**Hand-over after the visit to the packing hall**

The customer packs cartons of up to 50 kg and stacks them on pallets by hand. They want a palletizing robot arm on its own pedestal, delivered with a gripper. We expect to sell 150 a year.

**Work**
- Payload: 50 kg. Cartons have flat, taped tops of at least 300 × 400 mm. Only the top is free to grip.
- Carton centres lie up to 1.6 m from the robot's axis at every layer, with carton tops from 350 mm to 1.8 m above the floor. Cartons stay level and are turned to suit the pattern.
- One conveyor, with pallets on both sides: at least 300° of turn.
- 8 cartons a minute, two shifts, behind a fence.

**Site**
- Ceiling steel at 3.5 m. The foot must fit a floor space of 850 × 850 mm, without the plugs.
- Concrete floor, M20 anchors.
- The robot is hoisted into place in one piece, at 800 kg at most.
- The air is full of carton dust.
- Supply: 380 V, 50 Hz, 7 kW; compressed air at 6 bar through a G1/2 connection. The control cabinet stands apart and isn't part of this job.
- If power or air fails, neither arm nor carton may drop.
- They own other tools, so the tool face must follow ISO 9409-1: six M8 on a 100 mm circle.
- Their fitters want to change any motor without taking the arm off its base.

**Money and making**
- Works cost: 12,000 euros at most, without the cabinet.
- We are a steel fabrication and machining shop. We have no foundry, and our mill can't take a plate 700 mm square.

## Design

## What the stack asks of the arm

The gripper will hang about 500 mm below the wrist. Carton tops from 0.35 to 1.8 m therefore put the wrist between 0.85 and 2.3 m. The middle is 1.58 m, so I set the shoulder at 1520 mm, on a 690 mm pedestal.

The worst cases are these:
- the load held far out, which tilts the waist and loads the shoulder
- the forearm level, which loads its drive
- a fast swing at full reach, which tries to slide the carton off the gripper

Two shifts make this a fatigue job, above all at the welds.

## Four axes, and rods to keep the carton level

A mast with a carriage needs at least 1.45 m of guideway standing in carton dust. A six-axis arm can do the work, but it buys two more servos and reducers to hold a level that never changes. The cost limit speaks against it.

I choose four driven axes: waist (J1), lower arm (J2), forearm (J3) and tool (J4). Two rods and a lever at the elbow keep the wrist level.

J3's drive could sit at the elbow. Motor and reducer weigh 35 kg, and 35 × 9.81 × 0.93 m adds 320 N m to the shoulder. So it sits on the shoulder axis and works the forearm through a 240 mm crank, a 930 mm rod and a 240 mm tail.

The arms are 930 and 1090 mm long, and the tool axis is 180 mm ahead of the wrist. The controller keeps the angle between the arms from 30° to 145°, so that the forearm drive's parallelogram never folds flat. Greatest reach is 2.11 m.

## A waist that leads pass through

Eight leads and an air hose must survive 330° of turn. Looped round the outside they would drag, so they rise through a 44 mm tube in a hollow reducer. The largest plug, 34 mm, passes too.

The J1 motor therefore hangs beside the axis and drives through a 22:89 gear pair. With the reducer's 36.75 the ratio is 148.7, and 6 N m × 148.7 × 0.8 gives 710 N m. I estimate 575 N m RMS at a brisk 12 cycles a minute.

The reducer's own bearings carry everything above. I estimate 2660 N m of tilt at full reach, and 3460 with 0.3 g of lift, against a required rating of 3920. The controller must keep to that 0.3 g. A swing's outward pull on the raised arm adds to this tilt; it is still to be worked out, and may call for a lower limit.

A dog under the turret meets padded stops at ±165.5°. Struck at full speed and load it bends and must be renewed.

## Two drives on one shoulder axis

J2's reducer is bolted to the near cheek, and its carrier holds the arm. J3's drive enters through the far cheek in an aluminium sleeve, sunk into the arm's drum. The arm's far ring clears that sleeve by 2.6 mm and carries nothing on it, so J2's main bearings hold the arm alone.

- **J2.** With the arm 10° above level I estimate 124 kg at the elbow and 90 kg in the arm: 124 × 9.81 × 0.92 + 90 × 9.81 × 0.39 is about 1460 N m. The reducer is rated for 1568, which is a thin margin. Two tension springs pull 1165 N each on a 265 mm lever and take off 620 N m, leaving 840.
- **J3.** With the forearm level, 97 kg at 1.09 m plus the forearm's own weight ask 1160 N m, against 1600 rated. I estimate 1380 RMS while lifting.
- **J4.** 2.4 N m × 81 × 0.8 gives 155 N m, and 220°/s makes a quarter turn in about half a second.

The springs have plain ends screwed onto plugs, because hooks would tire. A rod sliding in a tube inside each one holds the coils if they break.

## Rods, pins and pivots

J3's peak of 3200 N m at the worst crank angle puts 3200 / (0.24 × sin 30°) = 26.7 kN into the drive rod. The levelling rods' 30 × 20 × 3 tube would buckle there at about 32 kN. That is a factor of only 1.2, where such a rod should have 3. So the drive rod is a 30 × 30 × 4 tube, good for about 86 kN by Johnson's formula, a factor of 3.2. A 10 mm plate at each end joins it to the eye's 20 mm tang. The welds between tube and plates are dressed flush, as they pass the crank too. The tube passes the crank with 2 mm to spare, and its round corners still clear if the rod rolls on its bearings until an eye touches the crank. All six rod eyes have maintenance-free spherical bearings on 25 mm pins of 42CrMo4.

Elbow and wrist turn on 40 mm shafts with pairs of sealed taper roller bearings. A spacer ground to suit each pair sets the preload, so the fitter only tightens a nut.

## Plate and tube instead of castings

Castings would mean patterns and an outside foundry for 150 sets a year. We cut and weld plate and tube, S355 for base, turret, arms and wrist and S235 for pedestal and gripper housing. This serves the cost limit and suits the shop. Seats are machined after welding; turret plate, cheeks, hub plate and wrist floor carry 1 mm for it.

The lower arm is a 120 × 100 × 8 tube between 25 mm hub and fork plates. In a hard cycle I estimate −60 to +24 MPa at the hub web's weld. As welded the whole 84 MPa counts, against a fatigue limit of 74. After stress relief compression counts at 60 %, which leaves 60. Arm and turret therefore go through the furnace before boring.

The pedestal is four 80 mm posts between 20 mm plates, with a 4 mm folded skin. Its top is too large for our mill and is only cut, drilled and tapped, so the machine is levelled at its anchors.

Pins, shafts and spacers are turned. The J1 gears are hobbed, case-hardened and ground in the bore. Motors, reducers, bearings, springs and pneumatics are bought. The reducers' spigots and hole circles must be matched to the chosen supplier's drawing before release.

## Holding a taped carton by its top

Clamps need free sides and a fork needs room below, so the gripper uses suction. Separate cups may land on a tape edge. A 25 mm foam pad of 270 × 356 mm follows it, and each of its 48 cells has a 1 mm restrictor, so an open cell doesn't empty the rest.

At 0.6 bar the cells hold 48 × 1134 mm² × 0.06 = 3270 N. At full reach the hardest swing accelerates the carton at 14 m/s²; with a friction of 0.5 that asks 50 × (9.8 + 14 / 0.5) = 1890 N. Porous board should have twice what is asked, so the controller must hold loaded swings to 9.5 m/s². With 0.3 g of lift at the same time they ask 50 × (1.3 × 9.8 + 9.5 / 0.5) = 1590 N. The ejector sits on the pad, with a non-return valve.

## Leads, assembly and service

J2's and J3's leads pass through the cheeks. The wrist's leads and the air hose follow the two levelling rods, with slack at the elbow and a loop round the tool.

Build order:
1. Pedestal, base and J1 drive, then the turret.
2. Lower arm with J2, then the J3 drive from the far side, with the crank screwed on from behind.
3. Forearm with the drive rod, lever with the lower rod, then wrist and upper rod. The springs come last, with the arm upright, where each pulls only 40 N.
4. Gripper, leads and grease. Pins set the encoders: one for J1, one for J2 and J3 together, and a stepped one for J4.

The J1 motor comes down through the pedestal, its 36 mm pinion passing a 38 mm hole. J2's and J3's motors come off outwards.

## Check against the brief

- **Payload 50 kg:** met by the holding torques above; grip on real cartons to be tested.
- **Carton centres at 1.6 m:** met outward; 1.80 m at the lowest layer and 1.94 m at the top. Open inward: with the forearm at its limit of 80° below level, the tool comes no nearer than 1.21 m at the lowest layer. J3's range must be extended, unless the customer confirms that no carton lies nearer.
- **Carton tops of 300 × 400 mm, level and turned:** met; the pad is 270 × 356 mm, the rods keep it level and J4 turns it ±180°.
- **Turn of 300°:** met, 330°.
- **8 cartons a minute:** to be tested. With an estimated 505 kg m² at full reach, a 90° swing takes 1.24 s, and 1.5 s at the loaded limit, so two leave 4.8 s of the 7.5.
- **Two shifts:** to be tested; the weld stresses are estimates. Fatigue of the drive rod's welds and the reducers' lives are to be calculated first. The waist's leads twist 165° in about 0.6 m and must be ordered for that.
- **Ceiling 3.5 m:** met, 3.18 m at the highest.
- **Floor space 850 mm:** met, 720 × 764 mm with the door handle.
- **M20 anchors:** met for size, eight holes of 24 mm; the pull on each is to be worked out for the site's concrete.
- **800 kg:** about 680 by estimate; to be weighed. Two eye bolts take 500 kg each at a slant. The machine will hang somewhat nose down, so the arm's pose and a levelling sling must be settled before it is hoisted.
- **Dust:** to be tested. The arm's bearings are sealed, but the springs' rod ends and guide bushes aren't; they need gaiters, which the model lacks.
- **7 kW:** to be tested. The motors' ratings add up to 7.35 kW, so it holds only if they don't all work fully at once. The cycle's draw must be added up, and the controller must cap it at 7 kW.
- **Air G1/2 and tool face:** met; a G1/2 bulkhead fitting, and six M8 on a 100 mm circle round a 63 mm pilot.
- **Nothing drops:** not met yet for the carton; to be tested for the arm. Every motor has a spring-closed brake. J3's holds 16 × 156 = 2500 N m. J2's needs at least 1460 / 171 = 8.5 N m, so it too is ordered with 16, and holds 16 × 171 = 2740 N m. How long foam holds a carton without air is to be tested. The ejector needs an air receiver behind a non-return valve, and a pressure switch that has the carton set down. The receiver must also last through a power cut until the carton is propped, with the ejector blowing all the while; its size and place are to be worked out.
- **Motor changes:** met, with the arm left on its base. For J2's and J3's it must be propped, as their brakes leave with them, and the forearm slung from a hoist near the wrist in case the prop slips. J1's is a long reach through the door. J4's is awkward: the wrist must be propped and its front pin and strut drawn first.
- **12,000 euros:** not costed. Four axes, welded plate and bought drives serve it, but all must be priced before release.

Crank and rods have no guards, so the fence is part of the installation.

The model that follows lacks the receiver, its non-return valve, the pressure switch and the springs' gaiters; it can't be released before they are settled. The swing limit belongs to the controller.

design.py (build123d, millimetres) builds the pieces and their assembly, and ends with product, the parts list, where each made piece names the folder of its shop programs. Its other words: bodies: what moves as one, the first standing still; joins: how the copies of a body hold; joints: a tree, each at 0 in the pose drawn; stops: copies that meet at the end of a range; loops: pins that close a linkage; couples: gears, screws, belts and cables; springs: their two ends; cables: drawn only; order: each copy with the way it comes from, and how far; show: about six seconds of the product at work; stands: false if it is held, hung or bolted down; mounted: what a wall, door or bench holds; carries: the load of its use; yearly: how many are made in a year; spec: the ratings, loads, sizes and flows of such a product; drives: what moves each axis; tools: tool points with their payload. Part 1 of 5:

FILE: design.py
"""Four-axis parallel-link palletizing robot, 50 kg, with foam vacuum gripper, on its pedestal."""

from collections import namedtuple
from math import acos, asin, atan2, cos, degrees, hypot, pi, radians, sin, sqrt, tan

from build123d import *


# ---------------------------------------------------------------- Workshop standards
PITCH = {4: 0.7, 5: 0.8, 6: 1, 8: 1.25, 10: 1.5, 12: 1.75, 16: 2, 20: 2.5}
TAP_DRILL = {4: 3.3, 5: 4.2, 6: 5, 8: 6.8, 10: 8.5, 12: 10.2, 16: 14, 20: 17.5}
CLEARANCE = {4: 4.5, 5: 5.5, 6: 6.6, 8: 9, 10: 11, 12: 13.5, 16: 17.5, 20: 22}
CAP_HEAD = {4: (7, 3), 5: (8.5, 4), 6: (10, 5), 8: (13, 6), 10: (16, 8), 12: (18, 10), 16: (24, 14)}  # ISO 4762: head, key
BUTTON_HEAD = {5: (9.5, 2.75, 3), 6: (10.5, 3.3, 4), 8: (14, 4.4, 5), 10: (17.5, 5.5, 6)}  # ISO 7380: head, height, key
FIT = 0.03  # comes off every shaft, pin and spigot that slides into a bore
LARGE_FIT = 0.15  # the same, on the reducers' spigots
PRESS = 0.04  # comes off the seat of a bearing's outer ring
THIN_PRESS = 0.01  # on each seat of a thin-section bearing, whose rings give by nearly all of it
LEAD_IN = 0.5
ZERO_PIN = 8  # is put through two links' holes to set an encoder's zero
FACING = 1  # is milled off a welded plate where a reducer bolts on
ON_BASE = (Align.CENTER, Align.CENTER, Align.MIN)
HANGING = (Align.CENTER, Align.CENTER, Align.MAX)

Holes = namedtuple("Holes", "face spots d depth tap ream flat", defaults=(False,))  # drilled into a face, against its normal
Bore = namedtuple("Bore", "at d z0 z1 under over", defaults=(0, 0))  # a seat that is bored along z, and the spot face round its lower or upper mouth
Turned = namedtuple("Turned", "z0 outside inside edge", defaults=((), LEAD_IN))  # steps: (diameter, z where it ends)
Folded = namedtuple("Folded", "line t r width")  # the sheet's middle line, thickness, inner radius, and width along z
Rolled = namedtuple("Rolled", "r t width start arc")  # outer radius, thickness, width along z, and its angles about z


def polar(r, angle, about=(0, 0)):
    return (about[0] + r * cos(radians(angle)), about[1] + r * sin(radians(angle)))


def circle_of(count, d, start=0, about=(0, 0)):
    return [polar(d / 2, start + 360 * k / count, about) for k in range(count)]


def corners(x, y):
    return [(x, y), (-x, y), (-x, -y), (x, -y)]


def top(z):
    return Plane.XY.offset(z)


def plain(face, spots, d, depth):
    return Holes(face, spots, d, depth, 0, False)


def clear(face, spots, screw, depth):
    return plain(face, spots, CLEARANCE[screw], depth)


def reamed(face, spots, d, depth):
    return Holes(face, spots, d, depth, 0, True)


def counterbored(face, spots, screw):
    """Sinks a cap screw's head."""
    return Holes(face, spots, CAP_HEAD[screw][0] + 1, screw + 1, 0, False, True)


def slip(face, spots, dowel, depth):
    """For the loose end of a dowel; the play takes up the error of two drill jigs."""
    return plain(face, spots, dowel + 0.2, depth)


def tapped(face, spots, screw, depth):
    """Threaded to depth; in a blind hole the tap drill goes three pitches further."""
    return Holes(face, spots, screw, depth, screw, False)


def underside(z):
    return Plane((0, 0, z), x_dir=(1, 0, 0), z_dir=(0, 0, -1))


# ---------------------------------------------------------------- Skeleton
# Flat links are drawn in the arm's plane, with z toward the J2 motor ("near"); angles count up from forward.
SHOULDER_Z = 1520
ARM_L, FOREARM_L, CRANK_L, LEVER_L = 930, 1090, 240, 210
ARM_ANGLE, FOREARM_ANGLE = 69, -36
LEVER_FRONT = 45
LEVER_REAR, REAR_L = 150, 270  # the lever's rear arm
ARM_RANGE, FOREARM_RANGE, FOLDED = (10, 125), (-80, 30), 30  # the controller keeps 30 to 145 degrees between the arms
OVERRUN = 2  # degrees from the end of J2's or J3's range to its buffer
ZERO_ARM = 60  # with the forearm level, one pin passes near cheek, hub plate and crank
TOOL_OFFSET = 180
SHOULDER = (0, SHOULDER_Z)
ELBOW = polar(ARM_L, ARM_ANGLE, SHOULDER)
WRIST = polar(FOREARM_L, FOREARM_ANGLE, ELBOW)
CRANK_PIN = polar(-CRANK_L, FOREARM_ANGLE, SHOULDER)
FRONT_PIN, REAR_PIN = polar(LEVER_L, LEVER_FRONT), polar(REAR_L, LEVER_REAR)  # from the pivot of the link that carries them
LEVEL_RODS_Z = -102.5
SPRING_Z, ANCHOR = (132.5, -162.5), (15, SHOULDER_Z + 265)

# ---------------------------------------------------------------- Bought drives
Servo = namedtuple("Servo", "frame corner_d flange body length cap_d cap pilot_d pilot_h pcd screw shaft_d shaft_l key plug")
J1_SERVO = Servo(110, 146, 12, 225, 260, 80, 35, 95, 4, 130, 8, 19, 54, 6, 20)
J2_SERVO = Servo(176, 224, 20, 198, 232, 104, 34, 114.3, 4, 200, 12, 35, 55, 10, 34)
J3_SERVO = Servo(130, 165, 12, 205, 239, 84, 34, 110, 5, 145, 8, 22, 55, 8, 26)
J4_SERVO = Servo(80, 104, 8, 104, 130, 66, 26, 70, 3, 90, 6, 19, 35, 6, 20)
SOCKET_H, SMALL_PLUG, BRAKE_PLUG = 12, 20, 14
BRAKE_SOCKET_AT, SERVO_RIB = (0, 4 - J2_SERVO.frame / 2, 60), (44, 7, 96)  # on the J2 motor only

# z runs from the output face toward the motor. Diameter, length, mass and ratio are the catalogue's
Reducer = namedtuple("Reducer", "length carrier_d body_d body_z flange_d flange_z0 flange_z1 case_pcd case_screw case_count pilot_d out_pcd out_screw out_count dowel input_d motor_z cord ring_d")
J1_RV = Reducer(89, 186, 208, 8, 250, 14, 79, 230, 10, 12, 100, 150, 12, 12, 10, 65, 154, 3, 10)  # RV-120C class, hollow
J2_RV = Reducer(104, 200, 225, 12, 280, 70, 95, 257, 12, 12, 120, 150, 12, 9, 10, 50, 155, 3, 175)  # RV-160E class, bolted through
J3_RV = Reducer(104, 165, 198, 8, 238, 50, 80, 219, 10, 12, 70, 110, 12, 9, 10, 40, 130, 3, 78)  # RV-160N class
J4_RV = Reducer(64, 80, 100, 6, 133, 14, 57, 117, 6, 8, 24, 48, 8, 8, 6, 30, 81, 2, 28)  # RV-25N class
RV_PILOT_H, DOWEL_DEPTH, RV_RIM = 6, 15, 12
PILOT_RECESS = RV_PILOT_H + 1  # blind: with the O-ring on the output face it shuts the reducer's open centre
J1_RATIO, J2_RATIO, J3_RATIO, J4_RATIO = 36.75, 171, 156, 81
GREASE_WAY, GREASE_WAY_R = 6, 62  # through J1's carrier, to the outlet above it


def case_spots(rv):
    return circle_of(rv.case_count, rv.case_pcd, 180 / rv.case_count)


def out_spots(rv):
    return circle_of(rv.out_count, rv.out_pcd, 180 / rv.out_count)


def dowel_spot(rv):
    return [(rv.out_pcd / 2, 0)]


def shaft_tap(servo):
    """For the screw that draws a gear onto the motor's shaft."""
    return tapped(underside(-servo.shaft_l), [(0, 0)], *((6, 16) if servo.shaft_d < 20 else (8, 19)))


def motor_spots(servo, about=(0, 0)):
    return circle_of(4, servo.pcd, 45, about)


# ---------------------------------------------------------------- Pedestal
PEDESTAL_W, PEDESTAL_H, PEDESTAL_CHAMFER = 720, 690, 110
SHELL_T, SHELL_R, PEDESTAL_PLATE = 4, 6, 20
POST_W, POST_WALL, POST_AT = 80, 8, 190
FLOOR_OPENING = 380
WELL_X, WELL_W, WELL_R = (-142, 30), 150, 8  # passes the harness, and the J1 motor if it is changed through the door
ANCHOR_HOLE, ANCHOR_SPOTS = 24, corners(305, 110) + corners(110, 305)  # M20 floor anchors
BASE_SPOTS, BASE_DOWELS = corners(105, 105) + corners(35, 105), corners(70, 105)[::2]  # screwed from above, through the open base
DOOR_W, DOOR_H, DOOR_T, DOOR_Z, DOOR_LAP = 400, 500, 3, 400, 25
DOOR_SPOTS = corners(188, 238) + [(188, 0), (-188, 0)]
KEYHOLE_D, KEYHOLE_LIFT = 12, 14  # the door hangs on its two upper screws
HANDLE, HANDLE_Z = (120, 35, 12), 150  # centres, height and bar
HANDLE_SPOTS = [(u, HANDLE_Z) for u in (-HANDLE[0] / 2, HANDLE[0] / 2)]
CLINCH_NUT = {5: (6.4, 8.7, 2), 6: (8.7, 11, 4)}  # self-clinching: shank, body, height
PANEL_Z = 85  # sockets and battery sit in the shell, under the door
SOCKET_AT, SOCKET_CUT, SOCKET_SCREWS = [(-73, 0), (73, 0)], (112, 36), (65, 16)  # Han 24B panel housings
AIR_INLET_AT, AIR_INLET_D = (168, 0), 21  # G1/2 bulkhead
BATTERY_AT, BATTERY_CUT, BATTERY_SCREWS = (-195, 0), (46, 66), 42  # it is changed from outside
PANEL_CUTS, PANEL_FLANGE = [(at, SOCKET_CUT) for at in SOCKET_AT] + [(BATTERY_AT, BATTERY_CUT)], 5
SOCKET_SPOTS = [(x + u, y + v) for x, y in SOCKET_AT for u, v in corners(*SOCKET_SCREWS)]
BATTERY_SPOTS = [(BATTERY_AT[0], BATTERY_AT[1] + v) for v in (-BATTERY_SCREWS, BATTERY_SCREWS)]
EARTH_AT = (-300, 40)
LOOP_D, CLIP_W, CLIP_T, CABLE_CLIP_SPOTS = 44, 44, 3, [(-12, 26), (12, 26)]  # a bundle of leads, and the clip that it is tied to
PEDESTAL_FLOOR_HOLES = [tapped(top(PEDESTAL_PLATE), [EARTH_AT], 6, PEDESTAL_PLATE)]
HARNESS_CLIP_FACE = Plane((LOOP_D / 2, 0, 0), x_dir=(0, 1, 0), z_dir=(0, 0, -1))
PEDESTAL_TOP_HOLES = [tapped(top(PEDESTAL_PLATE), BASE_SPOTS, 16, PEDESTAL_PLATE), slip(top(PEDESTAL_PLATE), BASE_DOWELS, 12, PEDESTAL_PLATE), tapped(HARNESS_CLIP_FACE, CABLE_CLIP_SPOTS, 6, 12)]


def shell_fold():
    """Half of the skirt, round the -x and +y sides; the seams lie in two chamfers."""
    a = PEDESTAL_W / 2 - SHELL_T / 2
    b = PEDESTAL_W / 2 - PEDESTAL_CHAMFER - SHELL_T / 2 * tan(radians(22.5))
    return Folded([((a + b) / 2, (a + b) / 2), (b, a), (-b, a), (-a, b), (-a, -b), (-(a + b) / 2, -(a + b) / 2)], SHELL_T, SHELL_R, PEDESTAL_H)


DOOR_FACE, PANEL_FACE = (Plane((-PEDESTAL_W / 2, 0, z), x_dir=(0, -1, 0), z_dir=(-1, 0, 0)) for z in (DOOR_Z, PANEL_Z))
DOOR_OPENING = (DOOR_W - 2 * DOOR_LAP, DOOR_H - 2 * DOOR_LAP, 15)
REAR_SHELL_HOLES = [plain(DOOR_FACE, DOOR_SPOTS, CLINCH_NUT[6][0], SHELL_T), tapped(PANEL_FACE, SOCKET_SPOTS + BATTERY_SPOTS, 4, SHELL_T), plain(PANEL_FACE, [AIR_INLET_AT], AIR_INLET_D + 0.5, SHELL_T)]

# ---------------------------------------------------------------- Base and J1
BASE_W, BASE_WALL, BASE_R, BASE_TUBE_H, BASE_GAP = 300, 10, 20, 319, 1  # the tube stands clear of the pedestal
FOOT_T, FLANGE_T, FLANGE_OPENING = 24, 20, 244
LID_W, LID_T, LID_R = 312, 20, 12
LID_SPOTS = corners(134, 134) + corners(134, 74) + corners(74, 134)
LID_DOWELS = corners(104, 134)[::2]
LID_Z = PEDESTAL_H + BASE_GAP + BASE_TUBE_H + FLANGE_T
RING_D, RING_H = 256, 55
J1_FACE_Z = LID_Z + LID_T + RING_H + J1_RV.flange_z1
MODULE, PINION_TEETH, WHEEL_TEETH, BACKLASH = 1.5, 22, 89, 0.08
J1_MOTOR_AT = (-MODULE * (PINION_TEETH + WHEEL_TEETH) / 2, 0)
PINION_Z0, PINION_Z1, PINION_Z2, PINION_HUB = 8, 28, 55, 29  # above the lid's underside
WHEEL_Z, WHEEL_W, WHEEL_BORE, WHEEL_SPOTS = 30, 22, 70, circle_of(6, 86)
CENTRE_TUBE = (44, 50)
SLEEVE_BEARING = (65, 85, 10)  # 6813
CENTRE_SEAL, SMALL_SEAL = (50, 62, 7), (30, 42, 7)
PINION_WAY, MOTOR_RING, MOTOR_GLAND = 38, (56, 3), 2.3  # the pinion comes out with its motor; an O-ring seals the motor's pilot
ZERO_BLOCK, ZERO_ANGLE, ZERO_HEIGHT = (45, 88, 12), -45, 70
ZERO_BLOCK_HOLES = [reamed(top(ZERO_BLOCK[2]), [(0, ZERO_HEIGHT - ZERO_BLOCK[1] / 2)], ZERO_PIN, ZERO_BLOCK[2])]
# The dog meets the stop block half a degree past either end of J1's range. It bears the drive's peak, 14 kN; struck at full speed
# and load, 1350 J, it bends by 20 degrees under 34 kN and stays hooked on the block, and is then renewed.
DOG, DOG_R, DOG_ANGLE, J1_RANGE = (42, 134, 25), 144, -10, 165
STOP_H, STOP_WING, STOP_NOSE, STOP_PAD = 50, (138, 32), (140, 170), (28, 38, 5)
STOP_FLANK = 180 - J1_RANGE - 0.5
STOP_ROOT, STOP_TIP = ((x, x * tan(radians(STOP_FLANK)) - (DOG[0] / 2 + STOP_PAD[2]) / cos(radians(STOP_FLANK))) for x in STOP_NOSE)
SWITCH_AT, SWITCH, SWITCH_LEAD_AT = (144, 33), (20, 50, 14), (108, 106)
LEAD_BUSH = (7.5, 10, 13)  # bore, shank, rim
SWITCH_SPOTS = [(SWITCH_AT[0], SWITCH_AT[1] + v) for v in (-16, 16)]
FOOT_HOLES = [clear(top(FOOT_T), BASE_SPOTS, 16, FOOT_T), reamed(top(FOOT_T), BASE_DOWELS, 12, FOOT_T)]
FLANGE_HOLES = [tapped(top(FLANGE_T), LID_SPOTS, 10, FLANGE_T), reamed(top(FLANGE_T), LID_DOWELS, 10, FLANGE_T)]
LID_HOLES = [clear(top(LID_T), LID_SPOTS, 10, LID_T), tapped(underside(0), motor_spots(J1_SERVO, J1_MOTOR_AT), 8, 11), slip(underside(0), [(x, -y) for x, y in LID_DOWELS], 10, 14),
             tapped(top(LID_T), SWITCH_SPOTS, 4, 10), plain(top(LID_T), [SWITCH_LEAD_AT], LEAD_BUSH[1], LID_T)]
LID_BORES = [Bore((0, 0), CENTRE_SEAL[1], 0, LID_T), Bore((0, 0), 78, LID_T - SLEEVE_BEARING[2] - 1, LID_T), Bore((0, 0), SLEEVE_BEARING[1] - THIN_PRESS, LID_T - SLEEVE_BEARING[2], LID_T),
             Bore(J1_MOTOR_AT, MOTOR_RING[0] + 2 * MOTOR_RING[1], 0, J1_SERVO.pilot_h + MOTOR_GLAND), Bore(J1_MOTOR_AT, J1_SERVO.pilot_d, 0, J1_SERVO.pilot_h + 0.2)]
RING_STOCK, RING_SEAT = 0.3, 12  # its face and seat are ground after welding
GEAR_RING = Turned(0, [(RING_D, RING_H + RING_STOCK)], [(J1_RV.body_d - 2 * RING_STOCK, RING_H + RING_STOCK)], 2)
RING_PLUG_FACE = Plane((0, RING_D / 2, 16), z_dir=(0, 1, 0))  # grease goes in here, and rises through the reducer until it comes out of the J1 adapter's rim
RING_HOLES = [tapped(top(RING_H), case_spots(J1_RV), 10, 19), tapped(RING_PLUG_FACE, [(0, 0)], 10, (RING_D - J1_RV.body_d) / 2 + 2)]
PINION_BLANK = Turned(PINION_Z0, [(PINION_HUB, PINION_Z1), (MODULE * (PINION_TEETH + 2), PINION_Z2)], [(J1_SERVO.shaft_d, PINION_Z2)])
WHEEL_BLANK = Turned(0, [(MODULE * (WHEEL_TEETH + 2), WHEEL_W)], [(WHEEL_BORE, WHEEL_W)])
WHEEL_HOLES = [clear(top(WHEEL_W), WHEEL_SPOTS, 6, WHEEL_W)]
J1_ADAPTER_T, J1_ADAPTER_D, TURRET_PILOT = 17, 230, 90
J1_ADAPTER = Turned(0, [(J1_ADAPTER_D, J1_ADAPTER_T), (TURRET_PILOT - FIT, J1_ADAPTER_T + 5)], [(J1_RV.pilot_d, PILOT_RECESS), (56, J1_ADAPTER_T + 5)], 1)
J1_OUTLET_FACE = Plane((0, J1_ADAPTER_D / 2, J1_ADAPTER_T / 2), z_dir=(0, 1, 0))
J1_ADAPTER_HOLES = [clear(top(J1_ADAPTER_T), out_spots(J1_RV), 12, J1_ADAPTER_T), slip(top(J1_ADAPTER_T), dowel_spot(J1_RV), J1_RV.dowel, J1_ADAPTER_T),
                    plain(J1_OUTLET_FACE, [(0, 0)], TAP_DRILL[8], J1_ADAPTER_D / 2 - GREASE_WAY_R + 4), tapped(J1_OUTLET_FACE, [(0, 0)], 8, 14), plain(underside(0), [(0, -GREASE_WAY_R)], GREASE_WAY, J1_ADAPTER_T / 2 - 2)]

# ---------------------------------------------------------------- Turret, J2 and J3
TURRET_Z, TURRET_PLATE = J1_FACE_Z + J1_ADAPTER_T - FACING, (340, 420, 20)
DECK_Z = TURRET_Z + TURRET_PLATE[2]
CHEEK_H = SHOULDER_Z - DECK_Z
CHEEK_IN, CHEEK_T, CHEEK_R, CHEEK_FOOT = 135, 25, 165, 157
CHEEK_OUT = CHEEK_IN + CHEEK_T
SADDLE_H, SADDLE_FRONT, SADDLE_REAR = 195, 55, -105  # the flat on a cheek's head that carries the spring anchor
CABLE_HOLE_AT, CABLE_HOLE_D = (55, 55 - CHEEK_H), 48
CABLE_CLIP_AT = (CABLE_HOLE_AT[0], CABLE_HOLE_AT[1] + LOOP_D / 2)
CABLE_CLIP = Folded([(CLIP_T / 2, 38), (CLIP_T / 2, CLIP_T / 2), (30, CLIP_T / 2)], CLIP_T, 3, CLIP_W)
CLIP_HOLES = [clear(Plane((CLIP_T, 0, CLIP_W / 2), x_dir=(0, 0, -1), z_dir=(1, 0, 0)), CABLE_CLIP_SPOTS, 6, CLIP_T)]
CROSS_X, CROSS_T, CROSS_H, CROSS_STEP, CROSS_SLOT, CROSS_SILL = 130, 20, 175, (100, 153), 45, 40
BUFFER, BUFFER_Y = (44, 34), 70  # the lower arm lies on them in the works, until its rods are pinned
# The dog on the arm's hub runs between two buffers inside the near cheek; a third, behind the turret, stops the crank.
STOP_BUFFER, STOP_BLOCK, STOP_R, STOP_Z, ARM_DOG_ANGLE = (40, 25), (43, 42, 20), 138.5, 112.5, 128
BUFFER_BLOCK_HOLES = [tapped(top(STOP_BLOCK[2]), [(0, STOP_Z - CHEEK_IN + STOP_BLOCK[1] / 2)], 8, STOP_BLOCK[2])]
EYE_R, CRANK_STOP_T = 31, 25  # of the rods' eyes, which strike the crank's buffers
CRANK_STOP_AT = polar(-CRANK_L, FOREARM_RANGE[1] + OVERRUN, (0, -EYE_R - STOP_BUFFER[1]))
CRANK_STOP_HOLES = [tapped(Plane((*CRANK_STOP_AT, CRANK_STOP_T / 2), x_dir=(1, 0, 0), z_dir=(0, 1, 0)), [(0, 0)], 8, 17)]
DOG_HOLES = [reamed(top(DOG[2]), [(0, LID_Z + LID_T + ZERO_HEIGHT - TURRET_Z + DOG[1] / 2)], ZERO_PIN, DOG[2])]
ZERO_R = 156
ARM_CLAMP_D, ARM_CLAMP_OFFSET, CLAMP_T = 28, 25, 2  # holds the wrist's leads on the rear cross plate
GUSSET, GUSSET_X = (44, 170, 12), (144, 100)  # on the near and on the far cheek
ANCHOR_FOOT, ANCHOR_SCREWS, ANCHOR_EAR, EYE_BOLT_X = (110, 36, 12), 42, (18, 20, 24), -82  # an ear: radius, thickness, half its foot
ROD_END = (12, 22.2, 16, 32, 12, 21, 54)  # SA12T/K: bore, ball, ball's width, eye, eye's width, and where its thread begins and ends
SPRING_BOLT, BALL_HALF = ROD_END[0], ROD_END[2] / 2
ANCHOR_PIN_H = ANCHOR[1] - SHOULDER_Z - SADDLE_H - ANCHOR_FOOT[2]
PIN_D, PIN_HEAD, PIN_SCREW = 25, (32, 6), 10
ARM_WASHER = (13, 18, 1.5)
RAIL_SEAL = (8.7, 14, 1)  # under the screws that pass the vacuum
WASHER = {6: (6.4, 12, 1.6), 10: (10.5, 20, 2), 12: (13, 24, 2.5)}  # ISO 7089
SLEEVE_D, SLEEVE_FLANGE, SLEEVE_PCD = 239, (292, 15), 266
SLEEVE_SPOTS, SLEEVE_DOWEL = circle_of(12, SLEEVE_PCD, 15), [(0, SLEEVE_PCD / 2)]
HUB_OUT = 90
J2_FACE, J3_FACE = HUB_OUT - FACING, 17  # the output faces, near of the arm's middle plane
JIG_D, TURRET_JIG_SPOTS = 6.8, corners(95, 100)  # hold a plate on the mill; in the turret they also drain it
TURRET_HOLES = [clear(top(TURRET_PLATE[2]), out_spots(J1_RV), 12, TURRET_PLATE[2]), slip(top(TURRET_PLATE[2]), dowel_spot(J1_RV), J1_RV.dowel, TURRET_PLATE[2]),
                plain(top(TURRET_PLATE[2]), TURRET_JIG_SPOTS, JIG_D, TURRET_PLATE[2])]
TURRET_BORES = [Bore((0, 0), TURRET_PILOT, 0, TURRET_PLATE[2], under=J1_ADAPTER_D + 2)]
SADDLE_FACE = Plane((0, SADDLE_H, CHEEK_T / 2), x_dir=(1, 0, 0), z_dir=(0, 1, 0))
SADDLE_HOLES = [tapped(SADDLE_FACE, [(-ANCHOR_SCREWS, 0), (ANCHOR_SCREWS, 0)], 10, 21), tapped(SADDLE_FACE, [(EYE_BOLT_X, 0)], 16, 31)]
CLIP_SPOTS = [(CABLE_CLIP_AT[0] + u, CABLE_CLIP_AT[1] + v) for u, v in CABLE_CLIP_SPOTS]
CHEEK_HOLES = [tapped(top(CHEEK_T), CLIP_SPOTS, 6, CHEEK_T), *SADDLE_HOLES]
NEAR_CHEEK_HOLES = [tapped(top(CHEEK_T), case_spots(J2_RV), 12, CHEEK_T), reamed(top(CHEEK_T), [(-ZERO_R, 0)], ZERO_PIN, CHEEK_T), *CHEEK_HOLES]
FAR_CHEEK_HOLES = [tapped(top(CHEEK_T), SLEEVE_SPOTS, 10, CHEEK_T), reamed(top(CHEEK_T), SLEEVE_DOWEL, 10, CHEEK_T), reamed(top(CHEEK_T), [REAR_PIN], PIN_D, CHEEK_T), *CHEEK_HOLES]
NEAR_CHEEK_BORES = [Bore((0, 0), J2_RV.body_d, 0, CHEEK_T, over=J2_RV.flange_d + 2)]
FAR_CHEEK_BORES = [Bore((0, 0), SLEEVE_D, 0, CHEEK_T, under=SLEEVE_FLANGE[0] + 2)]
CROSS_HOLES = [tapped(Plane((0, CROSS_STEP[1], CROSS_T / 2), x_dir=(1, 0, 0), z_dir=(0, 1, 0)), [(-BUFFER_Y, 0), (BUFFER_Y, 0)], 8, 20)]
ANCHOR_FOOT_HOLES = [clear(top(ANCHOR_FOOT[2]), [(-ANCHOR_SCREWS, 0), (ANCHOR_SCREWS, 0)], 10, ANCHOR_FOOT[2])]
ANCHOR_EAR_HOLES = [reamed(top(ANCHOR_EAR[1]), [(0, 0)], SPRING_BOLT, ANCHOR_EAR[1])]

J2_SEAL, J3_SEAL = (50, 72, 8), (40, 55, 7)
J2_ADAPTER_FACE = 120
J2_ADAPTER = Turned(J2_RV.flange_z0 + 4, [(296, J2_ADAPTER_FACE), (232, J2_RV.motor_z)],
                    [(J2_RV.flange_d + 1, J2_RV.flange_z1), (J2_RV.body_d, J2_RV.length + 4), (160, 136), (J2_SEAL[1], J2_RV.motor_z - 5), (J2_SERVO.pilot_d, J2_RV.motor_z)], 1)
J2_PLUG_FACES = [Plane((*polar(116, a), 129), z_dir=(*polar(1, a), 0)) for a in (90, 270)]
J2_ADAPTER_HOLES = [clear(top(J2_ADAPTER_FACE), case_spots(J2_RV), 12, J2_ADAPTER_FACE - J2_RV.flange_z1), tapped(top(J2_RV.motor_z), motor_spots(J2_SERVO), 12, 24),
                    *(tapped(face, [(0, 0)], 10, 37) for face in J2_PLUG_FACES)]
SLEEVE_SEAT, SLEEVE_FLOOR = CHEEK_OUT - FACING + J3_FACE, J3_RV.length + 4
SLEEVE_END = SLEEVE_SEAT + SLEEVE_FLANGE[1]
J3_SLEEVE = Turned(J3_RV.flange_z1, [(SLEEVE_D - LARGE_FIT, SLEEVE_SEAT), (SLEEVE_FLANGE[0], SLEEVE_END)],
                   [(J3_RV.body_d, SLEEVE_FLOOR), (J3_SEAL[1], J3_RV.motor_z - 6), (J3_SERVO.pilot_d, J3_RV.motor_z), (210, SLEEVE_END)], 1)
J3_PLUG_SPOTS = circle_of(2, 176, 70)  # above and below the motor
J3_SLEEVE_HOLES = [tapped(underside(J3_RV.flange_z1), case_spots(J3_RV), 10, 24), clear(top(SLEEVE_END), SLEEVE_SPOTS, 10, SLEEVE_FLANGE[1]),
                   tapped(top(J3_RV.motor_z), motor_spots(J3_SERVO), 8, 15), tapped(top(J3_RV.motor_z), J3_PLUG_SPOTS, 10, J3_RV.motor_z - SLEEVE_FLOOR), slip(top(SLEEVE_END), SLEEVE_DOWEL, 10, SLEEVE_FLANGE[1])]

# ---------------------------------------------------------------- Lower arm and crank
TUBE_DEPTH, TUBE_W, TUBE_WALL, TUBE_R = 120, 100, 8, 12
TUBE_FROM, TUBE_MITRE, TUBE_TO = 148, 24, 690  # the mitre lets the crank pass
HUB_R, HUB_T, HUB_TONGUE, HUB_BLEND = 135, 25, 275, 40
HUB_IN = HUB_OUT - HUB_T
HUB_RING_BORE = 244
HUB_EAR = (*polar(145, ARM_DOG_ANGLE - 4), 27)  # carries the dog and the zero hole
PAD_HALF, PAD_T = 58, HUB_IN - TUBE_W / 2
DRUM = Rolled(127, 5, 2 * HUB_IN, 180, 153.5)
WEB = (126, 2 * HUB_IN, 12)  # closes the tube's mitre, and leads its torque into both hub plates
WEB_FROM = (DRUM.r - DRUM.t) * sin(radians(DRUM.start + DRUM.arc + TUBE_MITRE))  # along the mitre, where the drum ends
FORK_FROM, FORK_R, FORK_T = 648, 55, 25
FORK_OUT = TUBE_W / 2 + FORK_T
SHAFT_D, SHOULDER_D = 40, 50  # a shaft's shoulder slides through the fork's near side, so that the fork's width is free
FORK_BOSS = Turned(0, [(80, 20)], [(SHOULDER_D + 1, 20)], 1)
GABLE_ANGLE, GABLE_T = 32, 6
HUB_JIG_SPOTS = [polar(118, angle) for angle in (30, 160, 240, 330)]  # behind the near cheek
HUB_HOLES = [tapped(top(HUB_T), out_spots(J2_RV), 12, HUB_T), slip(top(HUB_T), dowel_spot(J2_RV), J2_RV.dowel, DOWEL_DEPTH + 2), plain(top(HUB_T), HUB_JIG_SPOTS, JIG_D, HUB_T),
             reamed(top(HUB_T), [polar(ZERO_R, 180 - ZERO_ARM)], ZERO_PIN, HUB_T)]
HUB_BORES = [Bore((0, 0), J2_RV.pilot_d, HUB_T - FACING - PILOT_RECESS, HUB_T, over=J2_RV.carrier_d + 2)]
NEAR_FORK_BORES, FORK_BORES = ([Bore((ARM_L, 0), d, 0, FORK_T)] for d in (SHOULDER_D, SHAFT_D))
GABLE_HALF = TUBE_DEPTH / 2 - TUBE_WALL + 1
GABLE_FOOT = TUBE_TO + GABLE_T / 2 * sin(radians(GABLE_ANGLE))
GABLE = Folded([(GABLE_FOOT, -GABLE_HALF), (GABLE_FOOT + GABLE_HALF / tan(radians(GABLE_ANGLE)), 0), (GABLE_FOOT, GABLE_HALF)], GABLE_T, 14, TUBE_W)
# A buffer on the tube stops the drive rod's eye when the arms fold to 29 degrees, a pad on the gable the forearm's tail when they open to 148.
TUBE_HOLES = [tapped(Plane((CRANK_L * cos(radians(FOLDED)), TUBE_DEPTH / 2, 0), x_dir=(1, 0, 0), z_dir=(0, 1, 0)), [(0, 0)], 8, TUBE_WALL)]
TAIL_PAD, TAIL_PAD_SPOTS, TAIL_PAD_GRIP = (96, 50, 20), [(-20, 0), (20, 0)], 10
TAIL_PAD_FACE = Plane((*polar(GABLE_T / 2, 90 - GABLE_ANGLE, polar(35, -GABLE_ANGLE, GABLE.line[2])), TUBE_W / 2), x_dir=(0, 0, 1), z_dir=(*polar(1, 90 - GABLE_ANGLE), 0))
GABLE_HOLES = [tapped(TAIL_PAD_FACE, TAIL_PAD_SPOTS, 6, GABLE_T)]

# The crank's hub passes the far cheek with the J3 drive; the crank is screwed to its flat through the drum's open back.
CRANK_T, CRANK_HUB_D, CRANK_FLAT = 25, 210, 80
CRANK_FOOT, CRANK_ROOT, CRANK_EYE, CRANK_THROAT = (22, 62), (30, 5), 30, (165, -20, 120)  # foot: thickness, half width; root: half width, radius
CRANK_FOOT_SPOTS = [(-48, 0), (48, 0)]
FLAT_FACE, FOOT_FACE = (Plane((CRANK_FLAT, 0, CRANK_T / 2), x_dir=(0, 1, 0), z_dir=(way, 0, 0)) for way in (1, -1))
CRANK_HUB = Turned(0, [(CRANK_HUB_D, CRANK_T)], (), 1)
CRANK_HUB_BORES = [Bore((0, 0), J3_RV.pilot_d, 0, PILOT_RECESS)]
CRANK_HUB_HOLES = [clear(top(CRANK_T), out_spots(J3_RV), 12, CRANK_T), slip(top(CRANK_T), dowel_spot(J3_RV), J3_RV.dowel, CRANK_T),
                   tapped(FLAT_FACE, CRANK_FOOT_SPOTS, 16, 26), reamed(FLAT_FACE, [(0, 0)], 10, 12)]
CRANK_HOLES = [clear(FOOT_FACE, CRANK_FOOT_SPOTS, 16, CRANK_FOOT[0]), slip(FOOT_FACE, [(0, 0)], 10, 20),
               reamed(top(CRANK_T), [(CRANK_L, 0)], PIN_D, CRANK_T), reamed(top(CRANK_T), [(ZERO_R, 0)], ZERO_PIN, CRANK_T)]

# ---------------------------------------------------------------- Forearm, elbow and wrist pivots
FOREARM_W, FOREARM_T, TAIL_R, NOSE_R = 96, 5, 58, 52
CREST, CREST_R = (-60, 106), 60
BELLY_FROM, SKIN_TO = -60, FOREARM_L - 10
BOSS_D, HUB_BORE = 84, 60
TAPER_BEARING, TAPER_CUP, PIVOT_SEAL = (40, 68, 19), 14.5, (50, 68, 7)  # 32008
CUP_SEAT = TAPER_BEARING[1] - PRESS
CONE_Z = 19  # a cone's inner end, from the middle
CONE_STOCK = 0.4  # on each end of the cones' spacer, which is ground to suit its pair of bearings
WELD_REBATE = (BOSS_D - 5, 3)  # takes the bead, which is dressed flush
PIVOT_BOSS = Turned(-FOREARM_W / 2, [(WELD_REBATE[0], WELD_REBATE[1] - FOREARM_W / 2), (BOSS_D, FOREARM_W / 2 - WELD_REBATE[1]), (WELD_REBATE[0], FOREARM_W / 2)],
                    [(CUP_SEAT, -CONE_Z), (HUB_BORE, CONE_Z), (CUP_SEAT, FOREARM_W / 2)])
CONE_BACK = CONE_Z + TAPER_BEARING[2]
SEAL_SLEEVE_L = TUBE_W / 2 - CONE_BACK
SIDE_HOLES = [reamed(top(FOREARM_T), [(-CRANK_L, 0)], PIN_D, FOREARM_T)]
SHIM_T, LOCK_NUT, SHAFT_PITCH = 2, (58, 9), 1.5  # DIN 988 shim, KM8 nut
LEVER_T, LEVER_W, LEVER_HUB_R, LEVER_EYE = 8, 51, 54, 30
LEVER_BELLY, LEVER_SADDLE = (110, 20, 38), (40, 182, -70)
LEVER_IN = FORK_OUT + SHIM_T
LEVER_BEARING = (40, 68, 15)  # 6008
LEVER_SEAT = LEVER_BEARING[1] - PRESS
LEVER_HUB = Turned(0, [(BOSS_D, LEVER_W)], [(LEVER_SEAT, LEVER_BEARING[2]), (HUB_BORE, LEVER_W - LEVER_BEARING[2]), (LEVER_SEAT, LEVER_W)])
LEVER_HOLES = [reamed(top(LEVER_T), [FRONT_PIN, REAR_PIN], PIN_D, LEVER_T)]
ELBOW_HEAD_Z = FORK_OUT + FORK_BOSS.outside[0][1] + 1  # clear of the fork's boss
ELBOW_NUT_Z = -(LEVER_IN + LEVER_W + SHIM_T)
SPRING_SEATS = [abs(z) - BALL_HALF for z in SPRING_Z]
ELBOW_THREAD = (ELBOW_NUT_Z - 11, ELBOW_NUT_Z + 2)
ELBOW_SHAFT = Turned(-SPRING_SEATS[1], [(20, ELBOW_THREAD[0]), (SHAFT_D - FIT, CONE_BACK), (SHOULDER_D - FIT, ELBOW_HEAD_Z), (56, ELBOW_HEAD_Z + 6), (32, SPRING_SEATS[0] - 10), (20, SPRING_SEATS[0])], (), 1)
ELBOW_SHAFT_HOLES = [tapped(face, [(0, 0)], SPRING_BOLT, 20) for face in (top(SPRING_SEATS[0]), underside(-SPRING_SEATS[1]))]

# ---------------------------------------------------------------- Rods, pins and springs
ROD_BOX, ROD_R, EYE_TANG = (30, 20, 3), 4, 55
DRIVE_BOX, DRIVE_R, ROD_CAP_T = (30, 30, 4), 8, 10  # the drive rod bears 26.7 kN, and buckles at 86; its round corners clear the crank
ROD_BEARING = (25, 42, 20, 16, 35.5)  # GE25UK: bore, outside, inner width, outer width, sphere
ROD_HALF = ROD_BOX[1] / 2
EYE_BORES = [Bore((0, 0), 38, 0, ROD_BOX[1]), Bore((0, 0), ROD_BEARING[1] - PRESS, ROD_HALF - ROD_BEARING[3] / 2, ROD_BOX[1])]
KEEPER_T = 5
FORK_PLAY = 1  # lets an eye or strut into a welded fork; the pin's keeper draws the fork shut on it
# Each spring is screwed onto two plugs, which hang on rod ends; inside it a rod runs in a tube, and holds the coils if they break.
# 4.64 N a millimetre: 40 N with the arm upright, 1165 N and 370 MPa at full reach.
SPRING_D, SPRING_WIRE, SPRING_COILS, SPRING_DEAD, SPRING_FREE = 60, 8, 64, 3, 560  # dead coils on each plug
PLUG_FROM, COILS_FROM, PLUG_TO, PLUG_D, PLUG_NUT = 36, 48, 76, 48, (18, 6)  # from a rod end's middle
GUIDE_D, GUIDE_L, GUIDE_THREAD, GUIDE_TUBE, GUIDE_BUSH, GUIDE_SEAT = 12, 480, 16, (18, 2.5), (12.1, 14, 25), 3
SPRING_ANGLE = degrees(atan2(ELBOW[1] - ANCHOR[1], ELBOW[0] - ANCHOR[0]))
SPRING_L = hypot(ELBOW[0] - ANCHOR[0], ELBOW[1] - ANCHOR[1]) - 2 * COILS_FROM
SPRING_PLUG = Turned(PLUG_FROM, [(PLUG_D, PLUG_TO)], [(TAP_DRILL[SPRING_BOLT], PLUG_TO - GUIDE_SEAT), (GUIDE_TUBE[0] + 0.2, PLUG_TO)])
SPRING_PLUG_HOLES = [tapped(underside(PLUG_FROM), [(0, 0)], SPRING_BOLT, PLUG_TO - GUIDE_SEAT - PLUG_FROM)]
GUIDE_TUBE_HOLES = [reamed(top(GUIDE_L), [(0, 0)], *GUIDE_BUSH[1:]), plain(Plane((GUIDE_TUBE[0] / 2, 0, 20), z_dir=(1, 0, 0)), [(0, 0)], 3, GUIDE_TUBE[1] + 1)]  # the bush's seat, and a vent
WRAP_D, WRAP_WAIST, WRAP_T, WRAP_SAG, WRAP_TIES = 60, 49, 1, 7.5, (430, 690, 765)
BUNDLE_H, WRAP_CUFF, TIE_W, TIE_T = 26, (75, 185, 230), 8, 1.5
HEM_AT = WRAP_CUFF[1] - TIE_W - 8  # beyond the lever's slot at any angle
ROD_TIES = (380, 560, 740)
HARNESS_Z = SHOULDER_Z + CABLE_HOLE_AT[1]
LOOP_PATH = [(CABLE_HOLE_AT[0], -CHEEK_IN + 7, HARNESS_Z), (CABLE_HOLE_AT[0], -205, HARNESS_Z), (34, -262, 1250), (0, -425, 1262), (0, -425, 1318)]
SHORT_SLEEVE_L = 60  # shields the leads in the far cheek and in the pedestal's top
SLACK_PATH = [(WRAP_TIES[-1] + 6, -WRAP_SAG, 0), (798, -WRAP_SAG, 0), (846, -84, -6), (912, -74, -6)]  # under the upper rod
SHROUD_D, SHROUD_PATH = 30, [(211, -32.5, 117), (228, -32.5, 101), (245, -52, 70), (257, -68, 38)]  # on the wrist

# ---------------------------------------------------------------- Wrist and J4
WRIST_T, WRIST_TOP_R = 15, 32
WRIST_OUT = TUBE_W / 2 + WRIST_T
FLOOR_X0, FLOOR_R, FLOOR_TOP, FLOOR_T = 100, 72, -37, 25
WRIST_FRONT, WRIST_BROW = 232, 30
BAND_ANGLE = degrees(asin(TUBE_W / 2 / FLOOR_R))
WRIST_BAND = Rolled(FLOOR_R, 6, WRIST_BROW - FLOOR_TOP, -BAND_ANGLE, 2 * BAND_ANGLE)
LUG_X, LUG_R, LUG_T, LUG_Z = 99, 20, 25, -36  # from the J4 axis
LUG_HOLES = [reamed(top(LUG_T), [(LUG_X, 0)], 18, LUG_T)]  # guides the pin that sets J4's zero
J4_FACE_Z = FLOOR_TOP - J4_RV.motor_z
WRIST_THREAD = (-WRIST_OUT - SHIM_T - 11, -WRIST_OUT)
WRIST_SHAFT = Turned(WRIST_THREAD[0], [(SHAFT_D - FIT, CONE_BACK), (SHOULDER_D - FIT, WRIST_OUT + 8)], (), 1)
WRIST_SHAFT_HOLES = [tapped(top(WRIST_OUT + 8), [(0, 0)], 10, 18)]  # for a puller
BROW = (FRONT_PIN[0] - WRIST_FRONT, FRONT_PIN[1] - WRIST_BROW)
BROW_ANGLE = degrees(atan2(BROW[1], BROW[0]) - asin(WRIST_TOP_R / hypot(*BROW)))  # of a side's sloping front edge
HOSE_CLIP_FACE = Plane((*polar(80, BROW_ANGLE, (WRIST_FRONT, WRIST_BROW)), WRIST_T / 2), x_dir=(0, 0, 1), z_dir=(*polar(1, BROW_ANGLE - 90), 0))
WRIST_SIDE_HOLES = [reamed(top(WRIST_T), [FRONT_PIN], PIN_D, WRIST_T)]
NEAR_WRIST_HOLES = [*WRIST_SIDE_HOLES, tapped(HOSE_CLIP_FACE, [(0, 0)], 5, 10)]
NEAR_WRIST_BORES, WRIST_SIDE_BORES = ([Bore((0, 0), d, 0, WRIST_T)] for d in (SHOULDER_D, SHAFT_D))
J4_ROOM, J4_PLUG_SPOTS = 10, [(44, 14)]  # the grease room's ceiling, and its inlet; the outlet is in the tool flange's rim
WRIST_FLOOR_BORES = [Bore((0, 0), SMALL_SEAL[1], 0, FLOOR_T), Bore((0, 0), J4_SERVO.pilot_d, FLOOR_T - 4, FLOOR_T), Bore((0, 0), J4_RV.body_d, 0, J4_ROOM, under=J4_RV.flange_d + 2)]
WRIST_FLOOR_HOLES = [tapped(underside(FACING), case_spots(J4_RV), 6, 14), tapped(top(FLOOR_T), motor_spots(J4_SERVO), 6, 10), tapped(top(FLOOR_T), J4_PLUG_SPOTS, 6, FLOOR_T - J4_ROOM)]
TOOL_FLANGE_D, TOOL_FLANGE_T = 125, 28
TOOL_PILOT, TOOL_RECESS, TOOL_SPOTS, TOOL_DOWEL = 63, 7, circle_of(6, 100, 30), [(50, 0)]  # ISO 9409-1-100-6-M8
TOOL_GRIP, J4_SUMP = 12, 10
TOOL_FLANGE = Turned(0, [(TOOL_FLANGE_D, TOOL_FLANGE_T)])
TOOL_FLANGE_BORES = [Bore((0, 0), J4_RV.pilot_d, TOOL_FLANGE_T - J4_SUMP, TOOL_FLANGE_T), Bore((0, 0), TOOL_PILOT, 0, TOOL_RECESS)]
TOOL_FLANGE_HOLES = [clear(top(TOOL_FLANGE_T), out_spots(J4_RV), 8, TOOL_GRIP), counterbored(underside(TOOL_RECESS), out_spots(J4_RV), 8), slip(top(TOOL_FLANGE_T), dowel_spot(J4_RV), J4_RV.dowel, 10),
                     tapped(top(TOOL_FLANGE_T), TOOL_SPOTS, 8, TOOL_FLANGE_T), reamed(top(TOOL_FLANGE_T), TOOL_DOWEL, 8, TOOL_FLANGE_T)]
J4_OUTLET_FACE = Plane((-TOOL_FLANGE_D / 2, 0, TOOL_FLANGE_T - J4_SUMP + 3), z_dir=(-1, 0, 0))
J4_OUTLET_HOLES = [plain(J4_OUTLET_FACE, [(0, 0)], TAP_DRILL[6], (TOOL_FLANGE_D - J4_RV.pilot_d) / 2 + 1), tapped(J4_OUTLET_FACE, [(0, 0)], 6, 11)]

# ---------------------------------------------------------------- Gripper; z runs from the tool flange's face
BOX_X, BOX_IN, BOX_T, BOX_H, BOX_TOP_T, BOX_SKIN = 115, 91, 6, 205, 10, 3
BOX_OUT = BOX_IN + BOX_T
NECK_X, NECK_Z, NECK_FLARE, BOX_FOOT = 72, -238, 108, -293
COVER_SPOTS = [(97, z) for z in (-26, -104, -182)]
EXHAUST_AT, EXHAUST_D = (-48, -163), 28
SPIGOT_SEAT = 56
TOOL_SPIGOT = Turned(-BOX_TOP_T, [(SPIGOT_SEAT + PRESS, 0), (TOOL_PILOT - FIT, TOOL_RECESS - 1)], [(46, TOOL_RECESS - 1)])
LEDGE, TOOL_GUSSET = (2 * NECK_X, 25, 8), (25, 105, 8)
RAIL, RAIL_LOCKS, RAIL_LOCK_Z, RAIL_SCREWS = (2 * NECK_X, 22, 36), 58, 27, 32
RAIL_SPOTS = corners(RAIL_SCREWS, BOX_OUT + RAIL[1] / 2)
PAD_X, PAD_Y, PAD_R, VACUUM_LID_T, GASKET_T, VACUUM_BODY_T = 270, 356, 8, 15, 1, 21
GASKET_GAP = 0.8 * GASKET_T  # as squeezed
FOAM_T = 25  # the thickest that is cut
CHAMBER, CHAMBER_DEPTH, CHAMBER_R = (234, 320), 14, 14

# 48 cells hold 3270 N at 0.6 bar; 50 kg ask 1900 N in J1's hardest swing, at a friction of 0.5. An open cell leaks 7 l/min.
CUP, CUP_PITCH, CUP_COUNT, RESTRICTOR_D = (34, 34, 5), 41, (6, 8), 1
CUP_SPOTS = [((i - (CUP_COUNT[0] - 1) / 2) * CUP_PITCH, (j - (CUP_COUNT[1] - 1) / 2) * CUP_PITCH) for i in range(CUP_COUNT[0]) for j in range(CUP_COUNT[1])]
PAD_SPOTS = corners(126, 150) + corners(126, 50) + corners(85, 169) + [(0, 169), (0, -169)]
EJECTOR_AT, EJECTOR, EJECTOR_FOOT, PORT_D = (-34, 20), (56, 60, 150), (56, 100, 8), 22
EJECTOR_SPOTS = [(EJECTOR_AT[0] + u, EJECTOR_AT[1] + v) for u, v in corners(18, 41)]
PORT_RING, PORT_GROOVE = (30, 2.5), (3.6, 1.9)
INLET_Z, HOSE_INLET_Y, LEAD_INLET_Y, HOSE_D = -48, -10, 15, 14
PAD_FACE_Z = BOX_FOOT - VACUUM_LID_T - GASKET_GAP - VACUUM_BODY_T - FOAM_T
COVER_PLAY = 1  # it slides between the welded and painted sides; the near screws clamp it, and the tips of the far ones only pin it
COVER_SIDES = (-BOX_IN, BOX_IN - COVER_PLAY)
COVER = Folded([(x, y + way * BOX_SKIN / 2) for y, way in zip(COVER_SIDES, (1, -1)) for x in (BOX_X - 30, BOX_X - BOX_SKIN / 2)[::way]], BOX_SKIN, 3, BOX_H - BOX_TOP_T - 2)
COVER_Z = 1 - BOX_H
COVER_FRONT = Plane((BOX_X, 0, -COVER_Z), x_dir=(0, 1, 0), z_dir=(1, 0, 0))
LEAD_CLIP_AT, LEAD_CLIP_D, LEAD_CLIP_OFFSET = (-15, -110), 5, 12  # the screw in the cover's front holds the vacuum switch's lead
COVER_HOLES = [*(plain(Plane((0, y, -COVER_Z), x_dir=(1, 0, 0), z_dir=(0, s, 0)), [(x, -s * z) for x, z in COVER_SPOTS], d, BOX_SKIN) for y, s, d in zip(COVER_SIDES, (-1, 1), (CLINCH_NUT[5][0], CLEARANCE[5]))),
               plain(COVER_FRONT, [(HOSE_INLET_Y, INLET_Z)], 20.5, BOX_SKIN), plain(COVER_FRONT, [(LEAD_INLET_Y, INLET_Z)], 12.5, BOX_SKIN), clear(COVER_FRONT, [LEAD_CLIP_AT], 5, BOX_SKIN)]
SKIRT = Folded([(NECK_X - BOX_SKIN / 2, BOX_FOOT), (NECK_X - BOX_SKIN / 2, NECK_Z + 1), (NECK_FLARE - 2, -BOX_H - 0.5)], BOX_SKIN, 3, 2 * BOX_IN)
BOX_TOP_HOLES = [clear(top(BOX_TOP_T), TOOL_SPOTS, 8, BOX_TOP_T), slip(top(BOX_TOP_T), TOOL_DOWEL, 8, BOX_TOP_T), reamed(top(BOX_TOP_T), [(LUG_X, 0)], ZERO_PIN, BOX_TOP_T)]
BOX_TOP_BORES = [Bore((0, 0), SPIGOT_SEAT, 0, BOX_TOP_T)]
LOCK_SPOTS = [(x, BOX_FOOT + RAIL_LOCK_Z) for x in (-RAIL_LOCKS, RAIL_LOCKS)]
NEAR_SIDE_HOLES = [clear(top(BOX_T), COVER_SPOTS, 5, BOX_T), tapped(top(BOX_T), LOCK_SPOTS, 6, BOX_T)]
FAR_SIDE_HOLES = [tapped(underside(0), [(x, -z) for x, z in spots], screw, BOX_T) for spots, screw in ((COVER_SPOTS, 5), (LOCK_SPOTS, 6))]
RAIL_HOLES = [clear(Plane((0, -RAIL[1] / 2, RAIL_LOCK_Z), x_dir=(1, 0, 0), z_dir=(0, -1, 0)), [(-RAIL_LOCKS, 0), (RAIL_LOCKS, 0)], 6, RAIL[1]),
              tapped(underside(0), [(-RAIL_SCREWS, 0), (RAIL_SCREWS, 0)], 8, 19)]
VACUUM_LID_HOLES = [clear(top(VACUUM_LID_T), PAD_SPOTS, 5, VACUUM_LID_T), clear(top(VACUUM_LID_T), RAIL_SPOTS, 8, VACUUM_LID_T), tapped(top(VACUUM_LID_T), EJECTOR_SPOTS, 5, 9.5)]
VACUUM_BODY_HOLES = [tapped(top(VACUUM_BODY_T), PAD_SPOTS, 5, 12), plain(top(VACUUM_BODY_T - CHAMBER_DEPTH), CUP_SPOTS, RESTRICTOR_D, VACUUM_BODY_T - CHAMBER_DEPTH)]


# ================================================================ Features
def rounded(*points):
    """A closed outline through corners (x, y), or (x, y, radius) where they are rounded."""
    with BuildSketch() as sketch:
        Polygon(*[p[:2] for p in points], align=None)
        for p in points:
            if len(p) > 2:
                fillet(sketch.vertices().sort_by_distance((*p[:2], 0))[0], p[2])
    return sketch.sketch


def wrapped(*circles):
    """The outline of a band laid anticlockwise round circles (x, y, r); r = 0 is a corner, r < 0 a hollow."""
    runs = []
    for (x0, y0, r0), (x1, y1, r1) in zip(circles, circles[1:] + circles[:1]):
        normal = degrees(atan2(y1 - y0, x1 - x0) - asin((r1 - r0) / hypot(x1 - x0, y1 - y0))) - 90
        runs.append((polar(r0, normal, (x0, y0)), polar(r1, normal, (x1, y1)), normal))
    with BuildSketch() as sketch:
        with BuildLine():
            for (start, end, normal), (onward, _, _), circle in zip(runs, runs[1:] + runs[:1], circles[1:] + circles[:1]):
                Line(start, end)
                if circle[2]:
                    TangentArc(end, onward, tangent=polar(1, normal + 90))
        make_face()
    return sketch.sketch


def folded(sheet):
    """The section of a sheet that is bent along parallel lines."""
    headings = [degrees(atan2(b[1] - a[1], b[0] - a[0])) for a, b in zip(sheet.line, sheet.line[1:])]
    sides = []
    for side in (-1, 1):
        row = []
        for point, before, after in zip(sheet.line, headings[:1] + headings, headings + headings[-1:]):
            turn = (after - before + 180) % 360 - 180
            corner = polar(side * sheet.t / 2 / cos(radians(turn / 2)), before + turn / 2 + 90, point)
            row.append((*corner, sheet.r + (sheet.t if side * turn < 0 else 0)) if turn else corner)
        sides.append(row)
    return rounded(*sides[0], *sides[1][::-1])


def contour(shape):
    """The half section (r, z) of a turned piece, with a chamfer on each outside corner."""
    end = shape.outside[-1][1]
    rows = []
    for steps in (shape.outside, shape.inside or [(0, end)]):
        starts = [shape.z0] + [z for _, z in steps]
        rows.append([(d / 2, z) for (d, z1), z0 in zip(steps, starts) for z in (z0, z1)])
    sharp, points = rows[0] + rows[1][::-1], []
    for a, b, c in zip(sharp[-1:] + sharp, sharp, sharp[1:] + sharp[:1]):
        legs = [hypot(p[0] - b[0], p[1] - b[1]) for p in (a, c)]
        size = min(shape.edge, min(legs) / 4)
        if b[0] and size >= 0.2 and (b[0] - a[0]) * (c[1] - b[1]) > (b[1] - a[1]) * (c[0] - b[0]):
            points += [(b[0] + (p[0] - b[0]) * size / leg, b[1] + (p[1] - b[1]) * size / leg) for p, leg in zip((a, c), legs)]
        else:
            points.append(b)
    return points


def half_section(points):
    with BuildSketch(Plane.XZ) as sketch:
        Polygon(*points, align=None)
    return sketch.sketch


def turn(shape):
    revolve(half_section(contour(shape)), Axis.Z)


def drill(patterns):
    for holes in patterns:
        with Locations(holes.face), Locations(*holes.spots):
            Cylinder(holes.d / 2, holes.depth, align=HANGING, mode=Mode.SUBTRACT)
        if holes.tap and is_blind(holes, BuildPart._get_context().part):
            with Locations(holes.face), Locations(*holes.spots):
                Cylinder(TAP_DRILL[holes.tap] / 2, holes.depth + 3 * PITCH[holes.tap], align=HANGING, mode=Mode.SUBTRACT)


def is_blind(holes, part):
    """Whether there is metal under the rim of the holes' floor."""
    return part.is_inside(holes.face.from_local_coords((holes.spots[0][0] + 0.47 * holes.d, holes.spots[0][1], -holes.depth - 0.2)))


def bore(seats, thickness):
    """Bored seats in a plate, each with a lead-in where it opens."""
    for seat in seats:
        r, points = seat.d / 2, [(0, seat.z0)]
        low, high = FACING if seat.under else 0, thickness - FACING if seat.over else thickness
        points += [(seat.under / 2, 0), (seat.under / 2, low)] if seat.under else []
        points += [(r + LEAD_IN, low), (r, low + LEAD_IN)] if seat.z0 == 0 else [(r, seat.z0)]
        points += [(r, high - LEAD_IN), (r + LEAD_IN, high)] if seat.z1 == thickness else [(r, seat.z1)]
        points += [(seat.over / 2, high), (seat.over / 2, thickness)] if seat.over else []
        revolve(half_section(points + [(0, seat.z1)]).moved(Location(seat.at)), Axis((*seat.at, 0), (0, 0, 1)), mode=Mode.SUBTRACT)


def tooth_spaces(teeth):
    """What the hob takes out of a 20 degree involute spur gear, with a space on the x axis."""
    pitch = MODULE * teeth / 2
    base, root, past = pitch * cos(radians(20)), pitch - 1.25 * MODULE, pitch + MODULE + 0.2
    involute = lambda r: tan(acos(min(base / r, 1))) - acos(min(base / r, 1))
    half = lambda r: degrees((pi * MODULE / 2 + BACKLASH) / 2 / pitch + involute(r) - involute(pitch))
    flank = [(r, half(r)) for r in (root + 0.3 * MODULE, pitch, past)]
    with BuildSketch() as space:
        with BuildLine():
            for side in (1, -1):
                ThreePointArc(*[polar(r, side * a) for r, a in flank])
            ThreePointArc(polar(*flank[0]), (root, 0), polar(flank[0][0], -flank[0][1]))
            Line(polar(*flank[2]), polar(past, -flank[2][1]))
        make_face()
    with BuildSketch() as spaces:
        with PolarLocations(0, teeth):
            add(space.sketch)
    return spaces.sketch


def turned_piece(shape, holes=(), seats=()):
    with BuildPart() as piece:
        turn(shape)
        bore(seats, shape.outside[-1][1])
        drill(holes)
    return piece.part


def ring(bore_d, outside, width):
    return turned_piece(Turned(0, [(outside, width)], [(bore_d, width)], 0.3))


def flat_bar(length, width, thickness, holes=()):
    with BuildPart() as bar:
        Box(length, width, thickness, align=ON_BASE)
        drill(holes)
    return bar.part


def gusset(foot, height, thickness):
    with BuildPart() as plate:
        extrude(rounded((0, 0), (foot, 0), (foot, thickness), (thickness / 2, height), (0, height)), thickness)
    return plate.part


# ================================================================ Pedestal
def pedestal_outline():
    a = PEDESTAL_W / 2 - SHELL_T
    b = PEDESTAL_W / 2 - PEDESTAL_CHAMFER - SHELL_T * tan(radians(22.5))
    return rounded(*[(x, y, SHELL_R) for x, y in ((a, b), (b, a), (-b, a), (-a, b), (-a, -b), (-b, -a), (b, -a), (a, -b))])


def well(back):
    with BuildSketch() as opening:
        with Locations((WELL_X[1], 0)):
            RectangleRounded(WELL_X[1] - back, WELL_W, WELL_R, align=(Align.MAX, Align.CENTER))
    return opening.sketch


def make_pedestal_floor():
    with BuildPart() as floor:
        extrude(pedestal_outline(), PEDESTAL_PLATE)
        Hole(FLOOR_OPENING / 2)
        with Locations(*ANCHOR_SPOTS):
            Hole(ANCHOR_HOLE / 2)
        drill(PEDESTAL_FLOOR_HOLES)
    return floor.part


def make_pedestal_top():
    with BuildPart() as plate:
        extrude(pedestal_outline(), PEDESTAL_PLATE)
        extrude(well(WELL_X[0]), PEDESTAL_PLATE, mode=Mode.SUBTRACT)
        drill(PEDESTAL_TOP_HOLES)
    return plate.part


def box_tube(w, h, wall, r, length):
    with BuildPart() as tube:
        with BuildSketch():
            RectangleRounded(w, h, r)
            RectangleRounded(w - 2 * wall, h - 2 * wall, r - wall, mode=Mode.SUBTRACT)
        extrude(amount=length)
    return tube.part
